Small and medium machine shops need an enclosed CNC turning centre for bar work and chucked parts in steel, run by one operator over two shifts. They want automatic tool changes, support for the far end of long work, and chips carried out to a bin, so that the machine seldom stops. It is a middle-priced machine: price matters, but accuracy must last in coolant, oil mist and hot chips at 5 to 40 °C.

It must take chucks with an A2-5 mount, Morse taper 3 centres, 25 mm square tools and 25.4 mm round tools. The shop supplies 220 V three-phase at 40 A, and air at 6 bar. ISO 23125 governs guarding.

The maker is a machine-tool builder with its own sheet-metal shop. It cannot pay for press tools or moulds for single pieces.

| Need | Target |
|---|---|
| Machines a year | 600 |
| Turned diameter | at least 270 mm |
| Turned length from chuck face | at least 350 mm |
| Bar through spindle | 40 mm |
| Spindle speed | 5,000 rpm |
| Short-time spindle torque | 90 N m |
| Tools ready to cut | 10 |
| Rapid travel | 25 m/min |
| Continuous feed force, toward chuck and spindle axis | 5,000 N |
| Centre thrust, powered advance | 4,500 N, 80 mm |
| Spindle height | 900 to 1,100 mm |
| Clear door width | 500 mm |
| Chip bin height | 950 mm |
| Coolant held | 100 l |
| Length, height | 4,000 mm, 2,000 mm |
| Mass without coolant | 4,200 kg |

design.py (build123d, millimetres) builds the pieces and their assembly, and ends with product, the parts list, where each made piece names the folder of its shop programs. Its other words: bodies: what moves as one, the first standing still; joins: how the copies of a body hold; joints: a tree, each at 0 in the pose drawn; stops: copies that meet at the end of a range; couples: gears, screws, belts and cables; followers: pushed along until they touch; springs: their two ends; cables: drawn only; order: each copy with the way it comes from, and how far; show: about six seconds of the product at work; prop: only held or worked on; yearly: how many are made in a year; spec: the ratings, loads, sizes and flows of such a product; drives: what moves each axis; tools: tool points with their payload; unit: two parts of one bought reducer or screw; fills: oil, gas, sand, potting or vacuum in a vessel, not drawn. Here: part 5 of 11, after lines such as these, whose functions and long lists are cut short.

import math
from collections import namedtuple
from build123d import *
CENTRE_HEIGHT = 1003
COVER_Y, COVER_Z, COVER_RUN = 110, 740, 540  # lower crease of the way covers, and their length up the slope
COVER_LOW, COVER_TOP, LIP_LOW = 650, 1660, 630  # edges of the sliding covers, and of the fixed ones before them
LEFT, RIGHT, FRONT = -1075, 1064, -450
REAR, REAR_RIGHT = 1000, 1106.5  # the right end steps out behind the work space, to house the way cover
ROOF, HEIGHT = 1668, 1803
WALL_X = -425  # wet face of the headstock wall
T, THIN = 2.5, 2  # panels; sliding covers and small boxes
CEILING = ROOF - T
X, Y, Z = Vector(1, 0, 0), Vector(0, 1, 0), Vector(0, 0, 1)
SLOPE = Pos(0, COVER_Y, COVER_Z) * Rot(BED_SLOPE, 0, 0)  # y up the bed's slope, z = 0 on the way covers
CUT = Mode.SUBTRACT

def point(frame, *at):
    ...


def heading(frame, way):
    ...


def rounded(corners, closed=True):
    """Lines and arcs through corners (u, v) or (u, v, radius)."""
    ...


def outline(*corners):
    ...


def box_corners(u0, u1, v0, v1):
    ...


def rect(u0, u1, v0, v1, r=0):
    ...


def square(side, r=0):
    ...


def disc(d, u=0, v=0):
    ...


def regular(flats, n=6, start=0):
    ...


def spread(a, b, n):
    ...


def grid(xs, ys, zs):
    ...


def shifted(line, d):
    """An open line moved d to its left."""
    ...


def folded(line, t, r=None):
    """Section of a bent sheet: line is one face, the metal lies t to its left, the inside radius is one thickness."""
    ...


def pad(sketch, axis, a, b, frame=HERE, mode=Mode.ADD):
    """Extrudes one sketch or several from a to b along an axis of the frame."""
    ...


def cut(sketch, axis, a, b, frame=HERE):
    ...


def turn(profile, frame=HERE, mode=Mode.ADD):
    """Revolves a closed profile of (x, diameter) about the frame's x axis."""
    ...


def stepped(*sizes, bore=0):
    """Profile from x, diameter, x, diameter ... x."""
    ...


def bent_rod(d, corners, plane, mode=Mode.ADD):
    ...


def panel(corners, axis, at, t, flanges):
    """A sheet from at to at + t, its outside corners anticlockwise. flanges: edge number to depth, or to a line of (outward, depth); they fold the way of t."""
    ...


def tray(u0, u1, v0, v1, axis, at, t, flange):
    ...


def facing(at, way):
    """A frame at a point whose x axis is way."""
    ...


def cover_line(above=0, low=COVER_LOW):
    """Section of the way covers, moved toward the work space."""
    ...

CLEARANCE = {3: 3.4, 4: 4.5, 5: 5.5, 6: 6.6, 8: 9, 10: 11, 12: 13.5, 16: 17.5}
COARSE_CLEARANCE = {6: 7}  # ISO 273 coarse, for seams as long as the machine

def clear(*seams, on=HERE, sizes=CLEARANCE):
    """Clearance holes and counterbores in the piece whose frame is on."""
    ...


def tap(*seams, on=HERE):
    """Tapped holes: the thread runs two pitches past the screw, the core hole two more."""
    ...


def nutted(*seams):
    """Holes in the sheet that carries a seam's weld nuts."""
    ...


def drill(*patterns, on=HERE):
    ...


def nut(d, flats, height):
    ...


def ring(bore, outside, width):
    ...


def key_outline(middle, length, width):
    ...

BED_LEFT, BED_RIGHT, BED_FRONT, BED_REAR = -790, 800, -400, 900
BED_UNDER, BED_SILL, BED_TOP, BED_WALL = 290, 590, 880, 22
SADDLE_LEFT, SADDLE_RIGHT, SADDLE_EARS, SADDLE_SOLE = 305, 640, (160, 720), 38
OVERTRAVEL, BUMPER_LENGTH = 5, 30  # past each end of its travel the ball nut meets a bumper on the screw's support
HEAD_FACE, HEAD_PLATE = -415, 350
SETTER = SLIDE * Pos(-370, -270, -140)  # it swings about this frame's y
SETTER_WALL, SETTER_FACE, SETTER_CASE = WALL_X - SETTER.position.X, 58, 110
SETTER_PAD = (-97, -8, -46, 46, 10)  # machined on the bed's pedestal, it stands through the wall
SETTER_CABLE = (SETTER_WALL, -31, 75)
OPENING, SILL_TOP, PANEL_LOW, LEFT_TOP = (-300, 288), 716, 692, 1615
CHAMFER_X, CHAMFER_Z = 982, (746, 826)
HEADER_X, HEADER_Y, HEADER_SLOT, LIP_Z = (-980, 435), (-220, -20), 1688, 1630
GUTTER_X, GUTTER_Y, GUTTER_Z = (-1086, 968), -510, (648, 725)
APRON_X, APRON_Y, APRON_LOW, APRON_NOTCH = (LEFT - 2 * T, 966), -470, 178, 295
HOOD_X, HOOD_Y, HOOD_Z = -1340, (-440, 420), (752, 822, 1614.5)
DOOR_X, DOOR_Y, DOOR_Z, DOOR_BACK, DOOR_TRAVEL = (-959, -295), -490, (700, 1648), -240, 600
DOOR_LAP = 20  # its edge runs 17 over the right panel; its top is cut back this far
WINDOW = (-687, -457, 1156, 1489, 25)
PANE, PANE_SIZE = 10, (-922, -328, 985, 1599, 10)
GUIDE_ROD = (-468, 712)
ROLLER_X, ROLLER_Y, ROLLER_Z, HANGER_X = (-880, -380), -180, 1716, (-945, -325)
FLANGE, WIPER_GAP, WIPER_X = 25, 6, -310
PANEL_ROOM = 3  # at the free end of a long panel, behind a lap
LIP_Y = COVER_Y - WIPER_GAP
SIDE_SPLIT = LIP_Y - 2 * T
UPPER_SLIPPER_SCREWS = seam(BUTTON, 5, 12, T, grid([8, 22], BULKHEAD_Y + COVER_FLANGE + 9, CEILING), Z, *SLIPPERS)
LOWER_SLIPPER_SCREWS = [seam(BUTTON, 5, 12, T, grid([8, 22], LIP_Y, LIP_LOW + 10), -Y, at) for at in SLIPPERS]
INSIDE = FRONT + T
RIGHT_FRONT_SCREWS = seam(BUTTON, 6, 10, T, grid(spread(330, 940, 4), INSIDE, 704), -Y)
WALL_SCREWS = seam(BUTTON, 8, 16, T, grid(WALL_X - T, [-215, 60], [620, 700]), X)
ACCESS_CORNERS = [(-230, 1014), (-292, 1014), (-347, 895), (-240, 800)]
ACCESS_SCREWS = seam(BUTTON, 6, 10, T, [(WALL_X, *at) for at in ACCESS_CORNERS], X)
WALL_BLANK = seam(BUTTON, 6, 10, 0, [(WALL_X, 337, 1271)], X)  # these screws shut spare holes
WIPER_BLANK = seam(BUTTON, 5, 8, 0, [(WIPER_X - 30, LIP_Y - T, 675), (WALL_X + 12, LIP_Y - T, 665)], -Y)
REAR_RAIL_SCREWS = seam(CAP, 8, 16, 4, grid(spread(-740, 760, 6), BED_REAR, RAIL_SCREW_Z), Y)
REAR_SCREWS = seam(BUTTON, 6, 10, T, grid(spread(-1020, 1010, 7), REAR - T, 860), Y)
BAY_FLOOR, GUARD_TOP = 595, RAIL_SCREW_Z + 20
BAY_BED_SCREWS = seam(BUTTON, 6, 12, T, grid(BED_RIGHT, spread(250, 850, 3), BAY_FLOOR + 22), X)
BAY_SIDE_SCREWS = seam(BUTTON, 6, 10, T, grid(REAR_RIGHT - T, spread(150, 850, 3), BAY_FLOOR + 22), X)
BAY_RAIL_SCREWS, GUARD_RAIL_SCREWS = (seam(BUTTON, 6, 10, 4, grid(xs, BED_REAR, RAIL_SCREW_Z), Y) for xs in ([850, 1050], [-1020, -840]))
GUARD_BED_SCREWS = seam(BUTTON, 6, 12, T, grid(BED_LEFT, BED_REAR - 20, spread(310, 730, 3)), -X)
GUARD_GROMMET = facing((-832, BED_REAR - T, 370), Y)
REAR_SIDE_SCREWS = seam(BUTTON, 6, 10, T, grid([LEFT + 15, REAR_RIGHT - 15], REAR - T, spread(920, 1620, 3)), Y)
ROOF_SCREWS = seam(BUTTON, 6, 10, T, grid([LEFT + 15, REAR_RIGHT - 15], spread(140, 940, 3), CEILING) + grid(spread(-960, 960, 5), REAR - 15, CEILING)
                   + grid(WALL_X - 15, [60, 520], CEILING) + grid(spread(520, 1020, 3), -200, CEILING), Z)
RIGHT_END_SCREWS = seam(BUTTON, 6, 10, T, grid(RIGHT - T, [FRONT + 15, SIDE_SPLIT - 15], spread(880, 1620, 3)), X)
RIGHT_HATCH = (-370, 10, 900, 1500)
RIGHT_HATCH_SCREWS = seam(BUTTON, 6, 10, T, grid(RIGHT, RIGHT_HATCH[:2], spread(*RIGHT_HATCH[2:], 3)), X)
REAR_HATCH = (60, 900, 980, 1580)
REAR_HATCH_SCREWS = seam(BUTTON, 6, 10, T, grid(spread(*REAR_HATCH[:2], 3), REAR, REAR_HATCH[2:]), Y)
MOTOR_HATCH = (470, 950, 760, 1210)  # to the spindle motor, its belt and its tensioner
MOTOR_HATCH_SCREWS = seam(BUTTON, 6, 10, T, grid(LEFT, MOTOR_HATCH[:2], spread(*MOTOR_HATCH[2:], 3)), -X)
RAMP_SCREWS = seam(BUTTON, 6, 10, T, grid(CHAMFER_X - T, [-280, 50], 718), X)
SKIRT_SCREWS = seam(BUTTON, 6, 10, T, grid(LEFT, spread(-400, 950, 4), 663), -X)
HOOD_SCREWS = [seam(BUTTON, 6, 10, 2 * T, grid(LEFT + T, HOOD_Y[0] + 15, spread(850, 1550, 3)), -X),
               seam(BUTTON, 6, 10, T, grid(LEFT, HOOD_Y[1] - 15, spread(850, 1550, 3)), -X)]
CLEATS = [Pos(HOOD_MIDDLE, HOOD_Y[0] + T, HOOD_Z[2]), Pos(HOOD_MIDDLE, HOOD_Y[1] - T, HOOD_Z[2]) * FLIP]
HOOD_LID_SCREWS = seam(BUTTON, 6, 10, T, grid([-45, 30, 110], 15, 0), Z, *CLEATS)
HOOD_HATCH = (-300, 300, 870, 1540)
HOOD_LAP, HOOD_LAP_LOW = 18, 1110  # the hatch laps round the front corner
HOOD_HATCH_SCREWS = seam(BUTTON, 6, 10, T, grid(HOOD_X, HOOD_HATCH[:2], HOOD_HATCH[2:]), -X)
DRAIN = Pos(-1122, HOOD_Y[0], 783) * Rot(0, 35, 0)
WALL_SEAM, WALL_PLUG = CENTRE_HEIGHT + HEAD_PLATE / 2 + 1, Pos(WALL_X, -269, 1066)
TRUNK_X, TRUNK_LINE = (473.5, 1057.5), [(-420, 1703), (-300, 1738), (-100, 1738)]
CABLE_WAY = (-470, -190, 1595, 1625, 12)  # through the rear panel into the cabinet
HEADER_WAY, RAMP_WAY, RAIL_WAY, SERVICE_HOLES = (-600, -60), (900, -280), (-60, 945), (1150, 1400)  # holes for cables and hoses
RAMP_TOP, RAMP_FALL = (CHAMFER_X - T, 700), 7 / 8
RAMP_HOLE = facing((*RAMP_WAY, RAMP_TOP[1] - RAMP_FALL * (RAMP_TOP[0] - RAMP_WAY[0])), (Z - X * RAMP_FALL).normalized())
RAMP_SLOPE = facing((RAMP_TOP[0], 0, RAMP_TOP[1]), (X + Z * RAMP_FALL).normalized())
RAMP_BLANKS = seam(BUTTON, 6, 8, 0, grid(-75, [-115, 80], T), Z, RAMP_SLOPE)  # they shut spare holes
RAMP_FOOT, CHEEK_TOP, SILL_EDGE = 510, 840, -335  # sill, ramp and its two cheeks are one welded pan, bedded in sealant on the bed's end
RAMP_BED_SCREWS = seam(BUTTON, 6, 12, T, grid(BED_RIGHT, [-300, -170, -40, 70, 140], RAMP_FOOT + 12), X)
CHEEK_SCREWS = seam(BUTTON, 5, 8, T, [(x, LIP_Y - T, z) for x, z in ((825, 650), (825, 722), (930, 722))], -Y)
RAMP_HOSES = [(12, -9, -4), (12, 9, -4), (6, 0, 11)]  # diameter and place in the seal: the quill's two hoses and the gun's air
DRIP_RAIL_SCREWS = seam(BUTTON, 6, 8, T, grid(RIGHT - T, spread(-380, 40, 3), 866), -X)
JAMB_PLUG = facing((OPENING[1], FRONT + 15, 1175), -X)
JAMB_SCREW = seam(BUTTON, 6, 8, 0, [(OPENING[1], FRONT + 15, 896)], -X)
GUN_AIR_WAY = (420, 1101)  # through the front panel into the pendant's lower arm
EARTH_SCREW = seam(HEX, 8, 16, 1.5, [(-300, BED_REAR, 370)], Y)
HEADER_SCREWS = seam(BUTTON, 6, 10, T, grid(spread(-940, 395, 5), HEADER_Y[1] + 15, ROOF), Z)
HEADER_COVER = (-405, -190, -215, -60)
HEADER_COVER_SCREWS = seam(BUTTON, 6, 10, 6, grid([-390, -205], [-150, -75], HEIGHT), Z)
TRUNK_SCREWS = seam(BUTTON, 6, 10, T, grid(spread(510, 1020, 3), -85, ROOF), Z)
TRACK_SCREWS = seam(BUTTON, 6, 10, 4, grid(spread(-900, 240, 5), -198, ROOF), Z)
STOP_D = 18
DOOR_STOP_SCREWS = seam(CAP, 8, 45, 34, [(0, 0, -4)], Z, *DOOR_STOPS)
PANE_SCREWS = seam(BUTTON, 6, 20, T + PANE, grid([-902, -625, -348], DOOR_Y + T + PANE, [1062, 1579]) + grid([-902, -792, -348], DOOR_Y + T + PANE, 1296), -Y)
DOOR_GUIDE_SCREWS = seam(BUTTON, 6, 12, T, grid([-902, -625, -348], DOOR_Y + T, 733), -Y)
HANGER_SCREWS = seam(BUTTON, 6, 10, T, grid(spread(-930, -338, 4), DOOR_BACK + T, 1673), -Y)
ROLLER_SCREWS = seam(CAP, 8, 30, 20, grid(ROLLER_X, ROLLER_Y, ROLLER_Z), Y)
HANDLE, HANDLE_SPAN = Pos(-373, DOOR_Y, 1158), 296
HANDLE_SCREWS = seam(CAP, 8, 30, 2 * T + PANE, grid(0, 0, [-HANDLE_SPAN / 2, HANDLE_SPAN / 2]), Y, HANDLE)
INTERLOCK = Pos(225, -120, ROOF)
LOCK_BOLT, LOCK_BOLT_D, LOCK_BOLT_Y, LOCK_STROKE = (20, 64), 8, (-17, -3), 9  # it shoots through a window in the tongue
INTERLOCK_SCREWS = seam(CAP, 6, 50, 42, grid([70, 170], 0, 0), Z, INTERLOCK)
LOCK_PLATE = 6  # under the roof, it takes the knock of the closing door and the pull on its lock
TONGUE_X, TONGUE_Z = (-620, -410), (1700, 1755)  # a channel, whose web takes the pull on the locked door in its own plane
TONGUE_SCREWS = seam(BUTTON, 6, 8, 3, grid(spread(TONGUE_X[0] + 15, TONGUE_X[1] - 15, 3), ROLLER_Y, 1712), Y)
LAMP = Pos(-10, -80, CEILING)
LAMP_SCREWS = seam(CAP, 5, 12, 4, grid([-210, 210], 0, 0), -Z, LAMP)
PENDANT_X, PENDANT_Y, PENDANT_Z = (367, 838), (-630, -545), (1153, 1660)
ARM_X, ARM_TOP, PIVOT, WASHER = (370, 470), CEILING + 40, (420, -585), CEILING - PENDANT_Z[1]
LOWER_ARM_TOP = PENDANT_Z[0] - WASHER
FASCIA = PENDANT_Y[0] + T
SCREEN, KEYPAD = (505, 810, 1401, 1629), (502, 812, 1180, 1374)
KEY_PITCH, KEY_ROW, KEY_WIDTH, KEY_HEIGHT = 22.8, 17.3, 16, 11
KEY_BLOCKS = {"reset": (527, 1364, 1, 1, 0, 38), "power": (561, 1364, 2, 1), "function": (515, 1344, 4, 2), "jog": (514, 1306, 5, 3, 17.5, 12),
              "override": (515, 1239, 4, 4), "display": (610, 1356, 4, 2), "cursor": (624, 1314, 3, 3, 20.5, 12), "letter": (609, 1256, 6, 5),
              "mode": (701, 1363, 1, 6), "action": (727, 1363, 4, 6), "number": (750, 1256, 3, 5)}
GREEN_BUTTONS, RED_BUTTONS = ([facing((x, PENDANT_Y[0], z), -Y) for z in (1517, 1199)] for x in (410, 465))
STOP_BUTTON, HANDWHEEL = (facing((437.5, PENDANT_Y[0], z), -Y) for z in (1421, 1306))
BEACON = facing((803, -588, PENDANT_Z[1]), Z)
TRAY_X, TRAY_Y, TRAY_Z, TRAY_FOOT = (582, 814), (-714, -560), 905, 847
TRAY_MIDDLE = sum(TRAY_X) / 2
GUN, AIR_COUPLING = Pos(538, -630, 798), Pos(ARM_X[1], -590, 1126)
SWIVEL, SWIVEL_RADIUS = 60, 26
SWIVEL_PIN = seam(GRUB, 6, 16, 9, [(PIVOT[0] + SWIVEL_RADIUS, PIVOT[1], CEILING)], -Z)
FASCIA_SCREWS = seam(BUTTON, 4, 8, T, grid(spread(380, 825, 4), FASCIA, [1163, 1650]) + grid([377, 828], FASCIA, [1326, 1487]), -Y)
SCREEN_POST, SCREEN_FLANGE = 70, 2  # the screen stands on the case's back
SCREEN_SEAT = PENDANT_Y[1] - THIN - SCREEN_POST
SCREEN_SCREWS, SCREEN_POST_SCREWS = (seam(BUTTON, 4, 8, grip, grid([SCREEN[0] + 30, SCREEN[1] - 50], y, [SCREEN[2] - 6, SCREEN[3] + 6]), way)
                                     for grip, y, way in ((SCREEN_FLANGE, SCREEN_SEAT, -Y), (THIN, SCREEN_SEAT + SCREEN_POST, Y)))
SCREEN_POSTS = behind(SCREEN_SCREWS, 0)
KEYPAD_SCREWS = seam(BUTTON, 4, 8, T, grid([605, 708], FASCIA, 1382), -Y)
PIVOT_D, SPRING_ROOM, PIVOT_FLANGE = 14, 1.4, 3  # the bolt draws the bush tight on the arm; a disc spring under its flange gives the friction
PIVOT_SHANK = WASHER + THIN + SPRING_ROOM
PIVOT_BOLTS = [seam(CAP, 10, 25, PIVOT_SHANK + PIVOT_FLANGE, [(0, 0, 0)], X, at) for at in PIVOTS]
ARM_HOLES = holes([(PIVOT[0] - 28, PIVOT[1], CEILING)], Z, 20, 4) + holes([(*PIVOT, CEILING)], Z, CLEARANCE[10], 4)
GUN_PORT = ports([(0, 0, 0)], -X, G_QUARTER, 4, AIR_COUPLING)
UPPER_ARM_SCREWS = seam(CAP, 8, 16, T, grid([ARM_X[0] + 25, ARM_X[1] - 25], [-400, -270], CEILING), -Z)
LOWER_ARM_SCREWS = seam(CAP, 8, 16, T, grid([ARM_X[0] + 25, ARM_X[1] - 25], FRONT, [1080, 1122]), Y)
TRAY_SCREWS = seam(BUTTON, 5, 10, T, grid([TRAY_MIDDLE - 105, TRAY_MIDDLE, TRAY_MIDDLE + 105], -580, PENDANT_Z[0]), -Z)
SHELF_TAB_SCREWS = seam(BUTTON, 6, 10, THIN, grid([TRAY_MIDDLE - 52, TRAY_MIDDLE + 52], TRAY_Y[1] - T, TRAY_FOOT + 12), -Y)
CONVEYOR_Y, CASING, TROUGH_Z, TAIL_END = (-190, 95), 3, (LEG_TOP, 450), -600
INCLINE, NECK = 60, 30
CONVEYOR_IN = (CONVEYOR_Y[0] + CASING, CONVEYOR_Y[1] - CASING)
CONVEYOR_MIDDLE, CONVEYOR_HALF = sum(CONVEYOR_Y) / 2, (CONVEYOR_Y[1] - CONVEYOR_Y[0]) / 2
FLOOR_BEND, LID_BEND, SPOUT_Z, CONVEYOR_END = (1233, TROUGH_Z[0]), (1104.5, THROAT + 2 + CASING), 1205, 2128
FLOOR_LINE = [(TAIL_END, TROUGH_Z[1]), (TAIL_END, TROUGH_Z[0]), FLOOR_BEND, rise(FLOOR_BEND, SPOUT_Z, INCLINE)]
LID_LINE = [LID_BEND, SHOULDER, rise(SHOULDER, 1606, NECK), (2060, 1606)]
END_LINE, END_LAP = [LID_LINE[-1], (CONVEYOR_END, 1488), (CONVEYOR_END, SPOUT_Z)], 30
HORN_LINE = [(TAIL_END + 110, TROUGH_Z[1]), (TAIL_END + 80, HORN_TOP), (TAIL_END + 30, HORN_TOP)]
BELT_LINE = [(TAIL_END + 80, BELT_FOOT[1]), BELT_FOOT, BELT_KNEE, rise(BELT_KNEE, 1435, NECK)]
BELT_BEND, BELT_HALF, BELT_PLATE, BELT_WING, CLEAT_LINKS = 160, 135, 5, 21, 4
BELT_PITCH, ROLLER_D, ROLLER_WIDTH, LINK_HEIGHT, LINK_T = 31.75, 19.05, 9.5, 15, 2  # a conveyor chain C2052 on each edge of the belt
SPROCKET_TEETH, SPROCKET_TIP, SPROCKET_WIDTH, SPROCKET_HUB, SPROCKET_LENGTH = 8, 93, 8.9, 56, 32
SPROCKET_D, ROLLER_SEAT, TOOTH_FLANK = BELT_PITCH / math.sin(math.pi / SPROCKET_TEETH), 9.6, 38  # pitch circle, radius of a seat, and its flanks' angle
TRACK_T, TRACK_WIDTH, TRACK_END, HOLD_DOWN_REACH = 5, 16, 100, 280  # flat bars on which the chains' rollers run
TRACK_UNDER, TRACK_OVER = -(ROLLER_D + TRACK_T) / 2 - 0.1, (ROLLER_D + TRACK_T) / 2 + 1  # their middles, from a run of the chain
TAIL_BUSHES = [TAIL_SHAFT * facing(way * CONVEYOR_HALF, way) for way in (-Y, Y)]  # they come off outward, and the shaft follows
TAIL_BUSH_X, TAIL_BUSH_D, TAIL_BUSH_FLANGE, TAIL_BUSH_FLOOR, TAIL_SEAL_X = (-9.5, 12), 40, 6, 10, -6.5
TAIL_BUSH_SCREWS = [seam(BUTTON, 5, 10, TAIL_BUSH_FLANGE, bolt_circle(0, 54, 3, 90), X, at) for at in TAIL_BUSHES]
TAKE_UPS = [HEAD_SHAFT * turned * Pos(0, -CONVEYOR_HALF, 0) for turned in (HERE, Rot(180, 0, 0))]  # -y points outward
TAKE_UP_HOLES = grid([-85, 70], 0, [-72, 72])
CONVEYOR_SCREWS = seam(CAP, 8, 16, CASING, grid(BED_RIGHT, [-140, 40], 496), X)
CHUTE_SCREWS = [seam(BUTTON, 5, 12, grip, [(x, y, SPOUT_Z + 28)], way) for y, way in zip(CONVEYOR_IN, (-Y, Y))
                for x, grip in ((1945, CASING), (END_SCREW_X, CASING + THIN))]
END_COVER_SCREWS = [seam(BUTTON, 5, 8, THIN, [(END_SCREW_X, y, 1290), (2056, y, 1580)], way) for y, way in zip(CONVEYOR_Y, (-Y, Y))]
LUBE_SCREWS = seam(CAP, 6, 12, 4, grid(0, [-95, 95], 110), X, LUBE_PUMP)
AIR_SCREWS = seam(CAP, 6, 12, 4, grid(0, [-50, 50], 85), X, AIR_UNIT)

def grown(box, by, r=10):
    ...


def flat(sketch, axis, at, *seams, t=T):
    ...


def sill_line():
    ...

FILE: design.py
def make_right_front_panel():
    a, b = OPENING[1], RIGHT - T
    with BuildPart() as part:
        panel([(a, PANEL_LOW), (CHAMFER_X, PANEL_LOW), (CHAMFER_X, CHAMFER_Z[0]), (b, CHAMFER_Z[1] - 2), (b, CEILING), (a, CEILING)], "Y", FRONT, T,
              {3: 30, 4: HEADER_Y[0] + 35 - FRONT, 5: FLANGE})
        cut([rect(a, a + 2 * T, PANEL_LOW, SILL_TOP + 2), rect(b - 2 * T, b, CHAMFER_Z[0], CHAMFER_Z[1] + 6)], "Y", FRONT, 0)
        cut(disc(30, *GUN_AIR_WAY), "Y", FRONT, INSIDE)
        cut(disc(8), "X", -T, 0, JAMB_PLUG)
        clear(RIGHT_FRONT_SCREWS, UPPER_ARM_SCREWS, LOWER_ARM_SCREWS)
        tap(RIGHT_END_SCREWS, ROOF_SCREWS, JAMB_SCREW)
    return part.part


def make_left_end_panel():
    step = HEADER_Y[0] + 2 * T
    with BuildPart() as part:
        panel([(INSIDE, 650), (REAR - T, 650), (REAR - T, CEILING), (step, CEILING), (step, LEFT_TOP), (INSIDE, LEFT_TOP)], "X", LEFT, T, {1: 30, 2: 30})
        cut([rect(HOOD_Y[0] + 50, HOOD_Y[1] - 50, 780, 1560, 30), grown(MOTOR_HATCH, -15)], "X", LEFT, LEFT + T)
        cut([rect(y, y + 130, z, z + 8, 4) for y in (620, 780) for z in range(1250, 1530, 20)], "X", LEFT, LEFT + T)  # air for the spindle motor
        clear(HOOD_SCREWS[0])
        tap(HOOD_SCREWS[1], SKIRT_SCREWS, REAR_SIDE_SCREWS, ROOF_SCREWS, MOTOR_HATCH_SCREWS)
    return part.part


def make_motor_hatch():
    return flat(grown(MOTOR_HATCH, 12), "X", LEFT - T, MOTOR_HATCH_SCREWS)


def make_right_end_panel():
    inset = RIGHT - CHAMFER_X
    with BuildPart() as part:
        panel(box_corners(INSIDE, SIDE_SPLIT, CHAMFER_Z[1], CEILING), "X", RIGHT, -T, {0: [(CHAMFER_Z[1] - z, inset) for z in (CHAMFER_Z[0], 600)]})
        cut([grown(RIGHT_HATCH, -15), rect(SIDE_SPLIT - T, SIDE_SPLIT, CHEEK_TOP, CEILING)], "X", RIGHT - T, RIGHT)
        clear(RIGHT_END_SCREWS, RAMP_SCREWS)
        tap(RIGHT_HATCH_SCREWS, DRIP_RAIL_SCREWS)
    return part.part


def make_right_hatch():
    return flat(grown(RIGHT_HATCH, 12), "X", RIGHT, RIGHT_HATCH_SCREWS)


def make_right_rear_panel():
    step, low = REAR_RIGHT - RIGHT + T, 415
    with BuildPart() as part:
        panel(box_corners(SIDE_SPLIT, REAR - T, low, CEILING), "X", REAR_RIGHT, -T, {1: 30, 2: 30, 3: [(0, step), (30, step)]})
        cut(rect(RIGHT - 2 * T, RIGHT, low, CHEEK_TOP), "Y", 0, LIP_Y)
        cut([disc(30, 640, z) for z in SERVICE_HOLES], "X", REAR_RIGHT - T, REAR_RIGHT)  # oil and air lines
        clear(BAY_SIDE_SCREWS)
        tap(RIGHT_END_SCREWS, REAR_SIDE_SCREWS, ROOF_SCREWS)
        nutted(LUBE_SCREWS, AIR_SCREWS)
    return part.part


def make_fixed_way_cover():
    with BuildPart() as part:
        pad(folded(cover_line(WIPER_GAP, LIP_LOW), T), "X", SADDLE_RIGHT + OVERTRAVEL + 5, REAR_RIGHT - T)
        cut(rect(REAR_RIGHT - 2 * T, REAR_RIGHT, -200, 8), "Z", -200, 20, SLOPE)  # room for the panel's bend
        clear(LOWER_SLIPPER_SCREWS[1])
        tap(CHEEK_SCREWS)
    return part.part


def make_wiper_frame():
    with BuildPart() as part:
        pad(folded(cover_line(WIPER_GAP, LIP_LOW), T), "X", WALL_X - T, WIPER_X - 8)
        clear(LOWER_SLIPPER_SCREWS[0])
        tap(WIPER_BLANK)
    return part.part


def make_way_wiper():
    under, over = cover_line(), cover_line(WIPER_GAP)
    with BuildPart() as part:
        pad(outline(under[0], (*under[1], 2 * THIN), (*under[2], THIN), under[3], over[3], (*over[2], 2 * T), (*over[1], T), over[0]), "X", 0, 20)
    return part.part


def make_chip_ramp():
    foot, (x, z) = BED_RIGHT + T, RAMP_TOP
    sill = [((high - z) / heading(RAMP_SLOPE, X).Z, y) for y, high in shifted(sill_line(), -T)[:3]]
    with BuildPart() as part:
        pad(folded([(foot, RAMP_FOOT), (foot, z - RAMP_FALL * (x - foot)), RAMP_TOP, (x, 738)], T), "Y", INSIDE + T, SIDE_SPLIT)
        cut(outline(sill[0], (*sill[1], 2 * T), sill[2], (-400, sill[2][1]), (-400, SILL_EDGE)), "Z", -60, 2 * T, RAMP_SLOPE)
        cut(disc(44), "X", -T, 2 * T, RAMP_HOLE)
        clear(RAMP_BED_SCREWS)
        tap(RAMP_SCREWS, RAMP_BLANKS)
    return part.part


def make_front_ramp_cheek():
    return flat(outline((BED_RIGHT, RAMP_FOOT + 20), (BED_RIGHT + 10, RAMP_FOOT + 20), (BED_RIGHT + 70, BED_SILL - 8), (BED_RIGHT + 70, BED_SILL), (BED_RIGHT, BED_SILL)),
                "Y", SILL_EDGE - T)


def make_rear_ramp_cheek():
    """It closes the pan against the fixed way cover, and turns what runs off that cover onto the ramp."""
    corners = [(BED_RIGHT, RAMP_FOOT), (BED_RIGHT + 30, RAMP_FOOT), (RIGHT, 715), (RIGHT, CHEEK_TOP), (RIGHT - 20, CHEEK_TOP), (RIGHT - 120, COVER_Z), (BED_RIGHT, COVER_Z)]
    with BuildPart() as part:
        panel(corners, "Y", SIDE_SPLIT, T, {6: 66})
        cut(rect(BED_RIGHT, BED_RIGHT + 2 * T, LIP_LOW - 3, COVER_Z), "Y", SIDE_SPLIT, REAR)
        clear(RAMP_BED_SCREWS, CHEEK_SCREWS)
    return part.part


def make_hose_seal():
    with BuildPart() as part:
        turn(stepped(-2, 48, 0, 44.4, T, 48, T + 2))  # squeezed into its hole
        cut([disc(*hose) for hose in RAMP_HOSES], "X", -2, T + 2)
    return part.part


def make_drip_rail():
    wall = RIGHT - T
    with BuildPart() as part:
        pad(folded([(wall, 878), (wall, 852), (wall - 16, 838)], -T), "Y", -400, 60)
        clear(DRIP_RAIL_SCREWS)
    return part.part


def make_jamb_plug():
    with BuildPart() as part:
        turn(stepped(-T - 2, 10, -T, 8, 0, 16, 6))
    return part.part


def make_rear_rail():
    upright = REAR - T - 4
    with BuildPart() as part:
        pad(folded([(BED_REAR, 780), (BED_REAR, 830), (upright, 830), (upright, 880)], -4), "X", LEFT + T + 1, REAR_RIGHT - T - 1)
        cut([rect(x - 33, x + 33, upright - 4, REAR) for x in (LEFT, REAR_RIGHT)], "Z", 820, 880)  # room for the end panels' flanges
        cut(disc(40, *RAIL_WAY), "Z", 820, 840)
        clear(REAR_RAIL_SCREWS, BAY_RAIL_SCREWS, GUARD_RAIL_SCREWS)
        tap(REAR_SCREWS)
    return part.part


def make_bay_pan():
    """It lies under the right way cover, between the bed and the right rear panel, and rises to the rear rail."""
    rim = LIP_LOW - 1 - BAY_FLOOR
    with BuildPart() as part:
        panel(box_corners(BED_RIGHT, REAR_RIGHT - T, LIP_Y - T + PANEL_ROOM, BED_REAR), "Z", BAY_FLOOR, T, {0: rim, 1: rim, 2: GUARD_TOP - BAY_FLOOR, 3: rim})
        cut(rect(BED_RIGHT, BED_RIGHT + 2 * T, 0, 170), "Z", BAY_FLOOR, LIP_LOW)  # room for the ramp's cheek
        clear(BAY_BED_SCREWS)
        tap(BAY_SIDE_SCREWS, BAY_RAIL_SCREWS)
    return part.part


def make_belt_guard():
    """It stands under the rear rail, between the bed and the left end panel."""
    with BuildPart() as part:
        panel(box_corners(LEFT + T + 1, BED_LEFT, APRON_LOW + 2 * T, GUARD_TOP), "Y", BED_REAR, -T, {1: 32, 3: 32})
        cut(disc(44), "X", 0, T, GUARD_GROMMET)
        clear(GUARD_BED_SCREWS)
        tap(GUARD_RAIL_SCREWS)
    return part.part


def make_rear_panel():
    with BuildPart() as part:
        panel(box_corners(LEFT, REAR_RIGHT, 835, CEILING), "Y", REAR, -T, {2: 30})
        cut([rect(x, x + 35, CEILING - 2 * T, CEILING) for x in (LEFT, REAR_RIGHT - 35)], "Y", 0, REAR)
        cut([grown(REAR_HATCH, -15), grown(CABLE_WAY, 8)], "Y", REAR - T, REAR)
        clear(REAR_SCREWS, REAR_SIDE_SCREWS, sizes=COARSE_CLEARANCE)
        tap(ROOF_SCREWS, REAR_HATCH_SCREWS)
    return part.part


def make_rear_hatch():
    return flat(grown(REAR_HATCH, 12), "Y", REAR, REAR_HATCH_SCREWS)


def make_roof():
    edge = HEADER_Y[0]
    with BuildPart() as part:
        panel([(LEFT, edge), (RIGHT, edge), (RIGHT, SIDE_SPLIT), (REAR_RIGHT, SIDE_SPLIT), (REAR_RIGHT, REAR), (LEFT, REAR)], "Z", ROOF, -T, {0: ROOF - LEFT_TOP - 1})
        cut([rect(*OPENING, LEFT_TOP, LIP_Z), rect(OPENING[1] - 3, RIGHT, LEFT_TOP, ROOF)], "Y", edge, edge + 2 * T)
        cut(disc(50, 900, -140), "Z", CEILING, ROOF)  # cables to the trunk
        cut([disc(44, *HEADER_WAY), disc(14, LAMP.position.X - 150, LAMP.position.Y)], "Z", CEILING, ROOF)
        clear(ROOF_SCREWS, sizes=COARSE_CLEARANCE)
        clear(UPPER_SLIPPER_SCREWS)
        tap(HEADER_SCREWS, TRUNK_SCREWS, TRACK_SCREWS, LAMP_SCREWS)
        nutted(INTERLOCK_SCREWS, DOOR_STOP_SCREWS)
    return part.part


def make_lower_head_wall():
    foot, knee, back, _ = cover_line(WIPER_GAP + T)
    h, front, low = HEAD_PLATE / 2 + 1, INSIDE + 3.5, BED_SILL + 5
    with BuildPart() as part:
        pad(outline((front, 645), (-388, low), (foot[0], low), knee, (*back, 6), (back[0], WALL_SEAM), (h, WALL_SEAM), (h, CENTRE_HEIGHT - h),
                    (-h, CENTRE_HEIGHT - h), (-h, WALL_SEAM), (front, WALL_SEAM)), "X", WALL_X - T, WALL_X)
        cut([Face(rounded(ACCESS_CORNERS).offset_2d(-12)), disc(20, WALL_PLUG.position.Y, WALL_PLUG.position.Z)], "X", WALL_X - T, WALL_X)
        cut([disc(14, *SETTER_CABLE[1:]), grown(SETTER_PAD, 3, SETTER_PAD[4] + 3)], "X", SETTER_WALL - T, SETTER_WALL, SETTER)
        clear(WALL_SCREWS)
        tap(ACCESS_SCREWS)
    return part.part


def make_upper_head_wall():
    back, front, step, under = cover_line(WIPER_GAP + T)[-1][0], INSIDE + 3.5, HEADER_Y[0] + 6, LEFT_TOP - 4
    with BuildPart() as part:
        panel([(front, WALL_SEAM), (back, WALL_SEAM), (back, CEILING), (step, CEILING), (step, under), (front, under)], "X", WALL_X, -T, {2: 30})
        tap(ROOF_SCREWS, WALL_BLANK)
    return part.part


def make_access_plate():
    return flat(Face(rounded(ACCESS_CORNERS).offset_2d(14)), "X", WALL_X, ACCESS_SCREWS)


def make_wall_plug():
    with BuildPart() as part:
        turn(stepped(-9, 20, 0, 30, 2.5))
    return part.part


def make_gland_nut():
    return ring(20, 27, 5)


def flanged_nut(d, flats, height, flange):
    with BuildPart() as part:
        pad(disc(flange), "Z", 0, 1.5)
        pad(regular(flats), "Z", 0, height)
        cut(disc(d), "Z", 0, height)
    return part.part


def make_weld_nut():
    return flanged_nut(6, 10, 6, 15.5)


def make_stop_nut():
    return flanged_nut(8, 13, 7, 22.5)


def make_small_weld_nut():
    return nut(5, 11, 4)


def grommet(hole, t):
    with BuildPart() as part:
        turn(stepped(-2, hole + 4, 0, hole, t, hole + 4, t + 2, bore=hole - 5))
    return part.part


def make_grommet():
    return grommet(44, T)


def make_small_grommet():
    return grommet(30, T)


def make_rail_grommet():
    return grommet(40, 4)


def make_earth_lug():
    with BuildPart() as part:
        pad([disc(16), rect(0, 20, -4, 4)], "Z", 0, EARTH_SCREW.grip)
        pad(disc(8, 0, 4), "X", 16, 30)
        cut(disc(8.4), "Z", 0, EARTH_SCREW.grip)
    return part.part


def make_lamp():
    with BuildPart() as part:
        pad(rect(-220, 220, -22, 22, 6), "Z", -4, 0)
        pad(outline((-20, -4), (-20, -22, 12), (20, -22, 12), (20, -4)), "X", -195, 195)
        clear(LAMP_SCREWS, on=LAMP)
    return part.part


# ---- Header, trunk and spindle hood


def make_header():
    front, back = HEADER_Y
    with BuildPart() as part:
        pad(folded([(front, ROOF), (front, HEIGHT), (back, HEIGHT), (back, ROOF + T), (back + 30, ROOF + T)], -T), "X", *HEADER_X)
        cut([rect(HEADER_X[0], HANGER_X[1] + DOOR_TRAVEL + 4, ROOF, HEADER_SLOT), disc(26, PIVOT[0] - 28, 1686),
             outline((328, 1683), (350, 1683), (350, 1715), (346, 1715), (346, 1687), (328, 1687))], "Y", front, front + T)
        cut(grown(HEADER_COVER, -28), "Z", HEIGHT - T, HEIGHT)
        clear(HEADER_SCREWS)
        tap(HEADER_COVER_SCREWS)
    return part.part


def make_header_end():
    return flat(rect(*HEADER_Y, ROOF + 0.5, HEIGHT, 2 * T), "X", 0)


def make_header_cover():
    return flat(rect(*HEADER_COVER, 5), "Z", HEIGHT, HEADER_COVER_SCREWS, t=6)


def make_trunk():
    with BuildPart() as part:
        pad(folded([(TRUNK_LINE[0][0], CEILING), *TRUNK_LINE, (TRUNK_LINE[-1][0], ROOF + T), (TRUNK_LINE[-1][0] + 30, ROOF + T)], -T), "X", *TRUNK_X)
        clear(TRUNK_SCREWS)
    return part.part


def make_trunk_end():
    return flat(outline((TRUNK_LINE[0][0], ROOF + 4), *[(*p, 2 * T) for p in TRUNK_LINE], (TRUNK_LINE[-1][0], ROOF + 4)), "X", 0)


def make_hood():
    (front, back), (low, high, top) = HOOD_Y, HOOD_Z
    bend = 2 * T
    fall = bend * (high - low) / (LEFT - HOOD_X)
    with BuildPart() as part:
        pad(folded([(LEFT, front + 30), (LEFT, front), (HOOD_X, front), (HOOD_X, back), (LEFT, back), (LEFT, back - 30)], -T), "Z", low, top)
        cut(outline((HOOD_X, high), (HOOD_X, low), (LEFT, low), (LEFT, low + fall), (LEFT - bend, low + fall), (HOOD_X + bend, high - fall), (HOOD_X + bend, high)),
            "Y", front, back)
        cut(grown(HOOD_HATCH, -15), "X", HOOD_X, HOOD_X + T)
        cut(disc(26.44, DRAIN.position.X, DRAIN.position.Z), "Y", front, front + T)  # G3/4
        clear(*HOOD_SCREWS)
        tap(HOOD_HATCH_SCREWS)
    return part.part


def make_hood_floor():
    with BuildPart() as part:
        pad(folded([(HOOD_X, HOOD_Z[1]), (LEFT, HOOD_Z[0])], -T), "Y", *HOOD_Y)
    return part.part


def make_hood_cleat():
    with BuildPart() as part:
        pad(folded([(0, -FLANGE), (0, 0), (28, 0)], -T), "X", -122, 122)
        tap(HOOD_LID_SCREWS, on=CLEATS[0])
    return part.part


def make_hood_lid():
    with BuildPart() as part:
        panel(box_corners(HOOD_X - 2 * T, LEFT, *HOOD_Y), "Z", HOOD_Z[2] + T, -T, {3: 22})
        clear(HOOD_LID_SCREWS)
    return part.part


def make_hood_hatch():
    rim = 12
    with BuildPart() as part:
        pad(folded([(HOOD_X + HOOD_LAP, HOOD_Y[0]), (HOOD_X, HOOD_Y[0]), (HOOD_X, HOOD_HATCH[1] + rim)], T, 2 * T), "Z", HOOD_LAP_LOW, HOOD_Z[2] - T)
        pad(grown(HOOD_HATCH, rim), "X", HOOD_X - T, HOOD_X)
        clear(HOOD_HATCH_SCREWS)
    return part.part

def make_drain_elbow():
    with BuildPart() as part:
        bent_rod(40, [(0, 0), (0, -42, 24), (48, -42)], Plane.XY)
        pad(disc(26.44), "Y", 0, 10)
        bent_rod(19, [(0, 10), (0, -42, 24), (48, -42)], Plane.XY, CUT)
    return part.part


def make_drain_nut():
    return ring(26.44, 34, 6)


# ---- Door


def make_door():
    (a, b), depth, edge = DOOR_X, DOOR_BACK - DOOR_Y, FRONT - DOOR_Y - 2
    with BuildPart() as part:
        panel(box_corners(a, b, *DOOR_Z), "Y", DOOR_Y, T, {1: edge, 2: [(0, depth), (42, depth)], 3: edge})
        cut(rect(b - DOOR_LAP, b, FRONT - 3, 0), "Z", DOOR_Z[1] - T, HEIGHT)
        cut([rect(x, x + 2 * T, DOOR_Z[0], GUTTER_Z[1]) for x in (a, b - 2 * T)], "Y", DOOR_Y, FRONT)
        cut(rect(*WINDOW), "Y", DOOR_Y, DOOR_Y + T)
        clear(PANE_SCREWS, DOOR_GUIDE_SCREWS, HANGER_SCREWS, HANDLE_SCREWS)
    return part.part


def make_left_door_baffle():
    x = OPENING[0] - 7
    with BuildPart() as part:
        pad(folded([(x - FLANGE, LEFT_TOP), (x, LEFT_TOP), (x, DOOR_Z[1] - 2 * T)], T), "Y", INSIDE + T, HEADER_Y[0] - 3)
    return part.part


def make_right_door_baffle():
    """The door's top runs over its lip."""
    x, top, lip = OPENING[1], CEILING - T, DOOR_Z[1] - 10
    with BuildPart() as part:
        pad(folded([(x + FLANGE, top), (x, top), (x, lip), (x - DOOR_LAP, lip)], T), "Y", FRONT + FLANGE + 1, HEADER_Y[0] - 3)
    return part.part


def make_door_pane():
    return flat(rect(*PANE_SIZE), "Y", DOOR_Y + T, PANE_SCREWS, HANDLE_SCREWS, t=PANE)


def make_door_liner():
    face = DOOR_Y + T + PANE
    with BuildPart() as part:
        pad(rect(*PANE_SIZE), "Y", face, face + T)
        cut(grown(WINDOW, 10, 35), "Y", face, face + T)
        clear(HANDLE_SCREWS)
        nutted(PANE_SCREWS)
    return part.part


def make_door_handle():
    half = HANDLE_SPAN / 2
    with BuildPart() as part:
        bent_rod(30, [(0, -half), (-62, -half, 40), (-62, half, 40), (0, half)], Plane.YZ)
        tap(HANDLE_SCREWS, on=HANDLE)
    return part.part


def make_door_guide():
    y, z = GUIDE_ROD
    with BuildPart() as part:
        pad(rect(DOOR_Y + T, y + 12, z - 8, z + 32), "X", DOOR_X[0] + 20, DOOR_X[1] - 20)
        cut([disc(10.2, y, z), rect(y - 3.4, y + 3.4, z - 8, z)], "X", *DOOR_X)
        tap(DOOR_GUIDE_SCREWS)
    return part.part


def make_door_hanger():
    front, level = DOOR_BACK + T, HEADER_SLOT - 3
    with BuildPart() as part:
        pad(folded([(front, 1660), (front, level), (ROLLER_Y - 4, level), (ROLLER_Y - 4, 1744)], -4), "X", *HANGER_X)
        tap(HANGER_SCREWS, TONGUE_SCREWS)
        nutted(ROLLER_SCREWS)
    return part.part


def make_door_roller():
    with BuildPart() as part:
        turn(stepped(0, 14, 3, 40, 7.8, 32, 12.2, 40, 17, 14, 20, bore=8.1))
    return part.part


def make_door_track():
    with BuildPart() as part:
        pad(folded([(-214, ROOF), (ROLLER_Y + 12, ROOF), (ROLLER_Y + 12, ROLLER_Z - 16)], 4), "X", HEADER_X[0] + 8, 300)
        clear(TRACK_SCREWS, DOOR_STOP_SCREWS)
    return part.part


def make_buffer():
    with BuildPart() as part:
        pad(disc(STOP_D), "Z", 0, 30)
        cut(disc(8.5), "Z", 0, 30)
    return part.part


def make_interlock_tongue():
    x, y, z = point(INTERLOCK, LOCK_BOLT[0] - DOOR_TRAVEL, 0, LOCK_BOLT[1])
    root = TONGUE_X[1]
    with BuildPart() as part:
        pad(folded([(ROLLER_Y, TONGUE_Z[0]), (ROLLER_Y, TONGUE_Z[1]), (y + 1.5, TONGUE_Z[1]), (y + 1.5, z - 10)], -3), "X", *TONGUE_X)
        pad(outline((root, z - 10), (x + 15, z - 10, 3), (x + 15, z + 10, 3), (root + 25, z + 10), (root, TONGUE_Z[1] - 6)), "Y", y - 1.5, y + 1.5)
        cut(square(LOCK_BOLT_D + 2, 1).moved(Pos(x, z)), "Y", y - 2, y + 2)
        clear(TONGUE_SCREWS)
    return part.part


def make_door_interlock():
    with BuildPart() as part:
        pad(outline((0, 0), (190, 0), (190, 42), (50, 42), (50, 82, 4), (0, 82, 4)), "Y", -20, 20)
        cut(rect(-2.5, 2.5, 52, 76), "X", 0, 40)
        cut(disc(LOCK_BOLT_D + 0.1, *LOCK_BOLT), "Y", LOCK_BOLT_Y[0], LOCK_BOLT_Y[1] + LOCK_STROKE)
        clear(INTERLOCK_SCREWS, on=INTERLOCK)
    return part.part


def make_interlock_bolt():
    with BuildPart() as part:
        pad(disc(LOCK_BOLT_D, *LOCK_BOLT), "Y", *LOCK_BOLT_Y)
    return part.part


def make_lock_plate():
    corners = [(35, -88), (67, -88), (67, -20), (186, -20), (186, 20), (35, 20)]
    with BuildPart() as part:
        pad(outline(*[(*at, 4) for at in corners]), "Z", -T - LOCK_PLATE, -T, INTERLOCK)
        tap(INTERLOCK_SCREWS, DOOR_STOP_SCREWS)
    return part.part


# ---- Control pendant


def make_pendant_case():
    (a, b), back, (low, top), rim, bend = PENDANT_X, PENDANT_Y[1], PENDANT_Z, 18, 2 * THIN
    notch = [(bend, 0), (140, 0), (140, rim), (rim, rim), (rim, bend), (bend, bend)]
    slots = [Face(Wire([Edge.make_circle(r, Plane((*PIVOT, 0)), a, a + SWIVEL)]).offset_2d(half)) for r, a, half in ((SWIVEL_RADIUS, 0, 3.1), (28, 180, 8))]
    with BuildPart() as part:
        tray(a, b, low, top, "Y", back, -THIN, [(0, back - FASCIA), (-rim, back - FASCIA)])
        # top and bottom keep their rim only in the middle, where the brake's punch passes it
        cut([outline(*[(x + dx * u, z + dz * v) for u, v in notch]) for x, dx in ((a, 1), (b, -1)) for z, dz in ((low, 1), (top, -1))], "Y", FASCIA, FASCIA + bend)
        cut([*slots, disc(22.5, BEACON.position.X, BEACON.position.Y)], "Z", top - THIN, top)  # for stop pin, cable and beacon
        cut(disc(PIVOT_D + 0.2, *PIVOT), "Z", low, top)
        clear(SCREEN_POST_SCREWS)
        tap(FASCIA_SCREWS)
        nutted(TRAY_SCREWS)
    return part.part


def key_block(x, z, columns, rows, pitch=KEY_PITCH, width=KEY_WIDTH):
    middles = [(x + pitch * i, z - KEY_ROW * j) for i in range(columns) for j in range(rows)]
    return [(u - width / 2, u + width / 2, v - KEY_HEIGHT / 2, v + KEY_HEIGHT / 2) for u, v in middles]


def keys(play=0):
    return [grown(key, play, 2 + play) for block in KEY_BLOCKS.values() for key in key_block(*block)]


def make_fascia():
    controls = [disc(22.5, at.position.X, at.position.Z) for at in (*GREEN_BUTTONS, *RED_BUTTONS, STOP_BUTTON, HANDWHEEL)]
    with BuildPart() as part:
        pad(rect(*PENDANT_X, *PENDANT_Z, 4), "Y", PENDANT_Y[0], FASCIA)
        cut([rect(*SCREEN, 2), *keys(0.3), *controls], "Y", PENDANT_Y[0], FASCIA)
        clear(FASCIA_SCREWS, KEYPAD_SCREWS)
    return part.part


def make_screen():
    with BuildPart() as part:
        pad(rect(SCREEN[0], SCREEN[1], SCREEN[2] - 11, SCREEN[3] + 11), "Y", SCREEN_SEAT - SCREEN_FLANGE, SCREEN_SEAT)
        pad(grown(SCREEN, -0.5, 2), "Y", FASCIA - 2, FASCIA + 14)
        cut(grown(SCREEN, -2.5, 0), "Y", FASCIA - 2, FASCIA + 2)
        clear(SCREEN_SCREWS)
    return part.part


def make_screen_post():
    with BuildPart() as part:
        pad(regular(7), "Z", 0, SCREEN_POST)
        tap(SCREEN_SCREWS, SCREEN_POST_SCREWS, on=SCREEN_POSTS[0])
    return part.part


def make_screen_glass():
    return flat(grown(SCREEN, -4, 0), "Y", FASCIA - 1, t=3)


def make_keypad():
    with BuildPart() as part:
        pad(rect(KEYPAD[0] - 5, KEYPAD[1] + 5, KEYPAD[2] - 5, KEYPAD[3] + 14), "Y", FASCIA, FASCIA + 8)
        pad(keys(), "Y", PENDANT_Y[0] - 2, FASCIA)
        tap(KEYPAD_SCREWS)
    return part.part


def make_push_button():
    with BuildPart() as part:
        turn(stepped(-40, 19, -14, 22, 0, 29, 5, 23, 8))
    return part.part


def make_stop_button():
    with BuildPart() as part:
        turn([*stepped(-40, 19, -14, 22, 18)[:-1], (18, 42), (32, 42, 8), (32, 0)])
    return part.part


def make_stop_collar():
    with BuildPart() as part:
        turn(stepped(0, 62, 3, 34, 12, bore=22))
    return part.part


def make_handwheel_base():
    with BuildPart() as part:
        turn(stepped(-30, 19, -14, 22, 0, 80, 8))
        turn(stepped(-10.05, 14.1, -1.95, 8.1, 8), mode=CUT)
    return part.part


def make_handwheel():
    with BuildPart() as part:
        turn(stepped(-10, 14, -2, 8, 8.5, 62, 15, 44, 32))
        cut([rect(-0.15, 0.15, 25 if k % 10 == 0 else 28, 32).moved(Rot(0, 0, 3.6 * k)) for k in range(100)], "X", 14.7, 15)
        pad(disc(9, 0, -15), "X", 32, 46)
    return part.part


def make_beacon():
    with BuildPart() as part:
        turn(stepped(-14, 22, 0, 46, 14, 50, 52))
    return part.part


def make_beacon_cap():
    return ring(0, 50, 20)


def make_panel_nut():
    return ring(22, 29, 6)


def make_upper_arm():
    with BuildPart() as part:
        pad(rect(*ARM_X, CEILING, ARM_TOP, 6), "Y", PENDANT_Y[0] + 3, HEADER_Y[0] - 2)  # tube 100 x 40 x 4
        cut(grown((*ARM_X, CEILING, ARM_TOP), -4, 2), "Y", PENDANT_Y[0], HEADER_Y[0])
        drill(ARM_HOLES)
        tap(UPPER_ARM_SCREWS, SWIVEL_PIN)
    return part.part


def make_arm_cap():
    return flat(rect(*ARM_X, CEILING, ARM_TOP, 6), "Y", PENDANT_Y[0], t=3)


def make_lower_arm():
    top, nose, heel = LOWER_ARM_TOP, 22, 92
    with BuildPart() as part:
        panel(box_corners(*ARM_X, PENDANT_Y[0], FRONT), "Z", top, -4, {0: nose, 1: heel, 2: heel, 3: heel})
        cut(outline((PENDANT_Y[0] + 8, top - nose), (PENDANT_Y[0] + 8, top - heel), (FRONT - 20, top - heel)), "X", *ARM_X)
        cut(disc(36, *GUN_AIR_WAY), "Y", FRONT - 4, FRONT)
        drill(GUN_PORT)
        tap(LOWER_ARM_SCREWS)
        nutted(PIVOT_BOLTS[1])
    return part.part


def make_pivot_washer():
    return ring(PIVOT_D + 0.2, 32, WASHER)


def make_pivot_bush():
    with BuildPart() as part:
        turn(stepped(0, PIVOT_D, PIVOT_SHANK, 22, PIVOT_SHANK + PIVOT_FLANGE, bore=10.2))
    return part.part


def make_disc_spring():
    with BuildPart() as part:
        turn([(0, 28), (1, 28), (SPRING_ROOM, 14.2), (SPRING_ROOM - 1, 14.2)])
    return part.part


def tray_outline():
    """Back and shelf seen from the front: they narrow toward the foot."""
    half, top = TRAY_X[1] - TRAY_MIDDLE, PENDANT_Z[0]
    side = [(68, TRAY_FOOT), (half, TRAY_Z - 8), (half, TRAY_Z + 4), (half + 24, top - 2 * T), (half + 24, top)]
    return outline(*[(TRAY_MIDDLE + x, z) for x, z in side], *[(TRAY_MIDDLE - x, z) for x, z in side[::-1]])


def make_tray_back():
    back, top = TRAY_Y[1], PENDANT_Z[0]
    with BuildPart() as part:
        pad(folded([(back - 32, top), (back, top), (back, TRAY_FOOT)], -T), "X", *PENDANT_X)
        pad(tray_outline(), "Y", *TRAY_Y, mode=Mode.INTERSECT)
        clear(TRAY_SCREWS)
        tap(SHELF_TAB_SCREWS)
    return part.part


def make_tool_tray():
    (a, b), front, back, top = TRAY_X, TRAY_Y[0], TRAY_Y[1] - T, TRAY_Z + THIN
    slots = [rect(x, x + 36, y, y + 9, 4.5) for k, y in enumerate(spread(front + 48, back - 22, 4)) for x in spread(a + 10 + 22 * (k % 2), b - 68 + 22 * (k % 2), 4)]
    notches = [rect(x - 11, x + 11, front - 10, front + 36, 6) for x in spread(a + 32, b - 32, 5)]  # for spanners
    with BuildPart() as part:
        pad(folded([(front, top), (back, top), (back, TRAY_FOOT)], -THIN), "X", a, b)
        pad(tray_outline(), "Y", *TRAY_Y, mode=Mode.INTERSECT)
        cut(slots + notches, "Z", TRAY_Z, top)
        clear(SHELF_TAB_SCREWS)
    return part.part


def make_tray_post():
    return ring(0, 6, 150)


def make_gun_holster():
    x, y, z = GUN.position
    with BuildPart() as part:
        pad(folded([(TRAY_X[0], TRAY_Z + THIN), (TRAY_X[0], z - THIN), (x - 30, z - THIN), (x - 30, z + 40)], -THIN, 12), "Y", y - 18, y + 18)
        cut(disc(12.5, x, y), "Z", z - THIN, z)
    return part.part


def make_air_gun():
    with BuildPart() as part:
        pad(outline((-14, 0), (14, 0), (14, 100, 8), (9, 160, 3), (-9, 160, 3), (-9, 112), (-24, 100, 5), (-24, 20, 5)), "Y", -12, 12)
        pad(disc(12), "Z", -30, 0)
    return part.part


def make_air_gun_lance():
    with BuildPart() as part:
        bent_rod(6, [(0, 160), (0, 270, 60), (-10, 310)], Plane.XZ)
    return part.part


def make_air_coupling():
    with BuildPart() as part:
        turn(stepped(-8, 13.16, 0, 18, 21))
        turn(stepped(0, 16, 32, 13, 56), facing((11, 0, 0), -Z))
        cut(disc(6), "X", -8, 15)
        cut(disc(5, 11, 0), "Z", -56, 0)
    return part.part


# ---- Chip conveyor


def make_conveyor_side():
    with BuildPart() as part:
        pad(outline(*FLOOR_LINE, *END_LINE[:0:-1], *LID_LINE[::-1], *[(BED_RIGHT + 1, z) for z in (LID_BEND[1], TROUGH_Z[1])], *HORN_LINE),
            "Y", CONVEYOR_Y[0], CONVEYOR_IN[0])
        cut([disc(9, x, z + dz) for x, z in ((1328, 767), (1526, 1117)) for dz in (0, 38)], "Y", *CONVEYOR_Y)
        cut(disc(TAIL_BUSH_D), "X", -CASING, 0, TAIL_BUSHES[0])
        cut(key_outline(0, 80, 40), "Y", 0, CASING, TAKE_UPS[0])
        cut([disc(CLEARANCE[8], x, z) for x, _, z in TAKE_UP_HOLES], "Y", 0, CASING, TAKE_UPS[0])
        clear(*CHUTE_SCREWS[:2])
        tap(END_COVER_SCREWS[0], TAIL_BUSH_SCREWS[0])
    return part.part


def make_conveyor_floor():
    with BuildPart() as part:
        pad(folded(FLOOR_LINE, CASING), "Y", *CONVEYOR_IN)
        slots = [key_outline(x, 100, 4).moved(Pos(0, CONVEYOR_MIDDLE + y)) for x, y, _ in grid(spread(-330, 390, 6), spread(-100, 100, 6), 0)]
        cut(slots, "Z", TROUGH_Z[0], TROUGH_Z[0] + CASING)  # coolant drains into the tank
    return part.part


def make_conveyor_lid():
    with BuildPart() as part:
        pad(folded([(BED_RIGHT + CASING, RAMP_FOOT - 1), (BED_RIGHT + CASING, LID_BEND[1]), *LID_LINE], -CASING), "Y", *CONVEYOR_IN)
        clear(CONVEYOR_SCREWS)
    return part.part


def make_conveyor_end_cover():
    """It comes off to reach the belt; its four tabs lap over the sides."""
    (front, back), (top, knee, foot) = CONVEYOR_Y, (Vector(x, 0, z) for x, z in END_LINE)
    channel = folded([(front, -END_LAP), (front, THIN), (back, THIN), (back, -END_LAP)], THIN)
    with BuildPart() as part:
        pad(folded(shifted(END_LINE, THIN), THIN), "Y", front + THIN, back - THIN)
        for way, a, b in (((knee - top).normalized(), -(knee - top).length, -10), (-Z, 118, knee.Z - foot.Z)):
            pad(channel, "X", a, b, Plane(knee, way, way.cross(Y)).location)
        clear(*END_COVER_SCREWS, *CHUTE_SCREWS[1::2])
    return part.part


def belt_run(above):
    tail, foot, knee, head = shifted(BELT_LINE, above)
    return [tail, (*foot, BELT_BEND - above), (*knee, BELT_BEND + above), head]


def belt_loop(r):
    (tail, *top, head), (under_tail, *under, under_head) = belt_run(r), belt_run(-r)
    ends = [Vector(*BELT_LINE[0]) - X * r, Vector(*BELT_LINE[-1]) + (X * r).rotate(Axis.Z, NECK)]
    return Wire([*rounded([tail, *top, head], False).edges(), Edge.make_three_point_arc(head, ends[1], under_head),
                 *rounded([under_head, *under[::-1], under_tail], False).edges(), Edge.make_three_point_arc(under_tail, ends[0], tail)])


def toward(start, end, length):
    start, end = Vector(*start[:2]), Vector(*end[:2])
    return tuple(start + (end - start).normalized() * length)[:2]


def track_line(side):
    """Under the carrying (1) or the return run (-1), from sprocket to sprocket."""
    tail, foot, knee, head = belt_run(side * SPROCKET_D / 2 + TRACK_UNDER)
    return [toward(tail, foot, TRACK_END), foot, knee, toward(head, knee, TRACK_END)]


def hold_down_line(side):
    """Over a run in the hollow bend at the foot of the incline."""
    tail, foot, knee, _ = belt_run(side * SPROCKET_D / 2 + TRACK_OVER)
    return [toward(foot, tail, HOLD_DOWN_REACH), foot, toward(foot, knee, HOLD_DOWN_REACH)]


def track(corners):
    path = rounded(corners, closed=False).moved(Plane.XZ.location)
    with BuildPart() as part:
        sweep(rect(-TRACK_T / 2, TRACK_T / 2, -TRACK_WIDTH / 2, TRACK_WIDTH / 2).moved(Plane(path @ 0, Z, X).location), path)
    return part.part


def make_belt_track():
    return track(track_line(1))


def make_return_track():
    return track(track_line(-1))


def make_upper_hold_down():
    return track(hold_down_line(1))


def make_lower_hold_down():
    return track(hold_down_line(-1))


def belt_pins():
    """Place and heading of each pin: half a sprocket's teeth take one each, and the runs are divided between them."""
    r, pins = SPROCKET_D / 2, []
    for run, centre, start in ((belt_run(r), BELT_LINE[-1], 90 + NECK), (belt_run(-r)[::-1], BELT_LINE[0], -90)):
        path = rounded(run, closed=False)
        pins += [(path @ at, path % at) for at in spread(0, 1, round(path.length / BELT_PITCH) + 1)]
        pins += [(Vector(*centre) + X.rotate(Axis.Z, a) * r, -Y.rotate(Axis.Z, a)) for a in spread(start, start - 180, SPROCKET_TEETH // 2 + 1)[1:-1]]
    return pins


def belt_band(low, high):
    return Face(belt_loop(SPROCKET_D / 2 + high), [belt_loop(SPROCKET_D / 2 + low)])


def make_chip_belt():
    pins, middle = belt_pins(), Pos(0, CONVEYOR_MIDDLE, 0)
    outer, inner = BELT_HALF - LINK_T, BELT_HALF - LINK_T - ROLLER_WIDTH
    wing, links = inner - LINK_T - 3, belt_band(-LINK_HEIGHT / 2, LINK_HEIGHT / 2)
    with BuildPart() as part:
        pad([belt_band(-BELT_PLATE, 0), *[disc(6).moved(Pos(at)) for at, _ in pins],
             *[rect(-1.5, 1.5, 0, BELT_WING - 1).moved(Plane(at, way, Z).location) for at, way in pins[CLEAT_LINKS // 2::CLEAT_LINKS]]], "Y", -wing, wing, middle)
        for side in (-1, 1):
            for sketch, a, b in ((belt_band(-BELT_PLATE, BELT_WING), wing, wing + 3), (links, wing + 3, inner),
                                 ([disc(ROLLER_D).moved(Pos(at)) for at, _ in pins], inner, outer), (links, outer, BELT_HALF)):
                pad(sketch, "Y", side * a, side * b, middle)
    return part.part
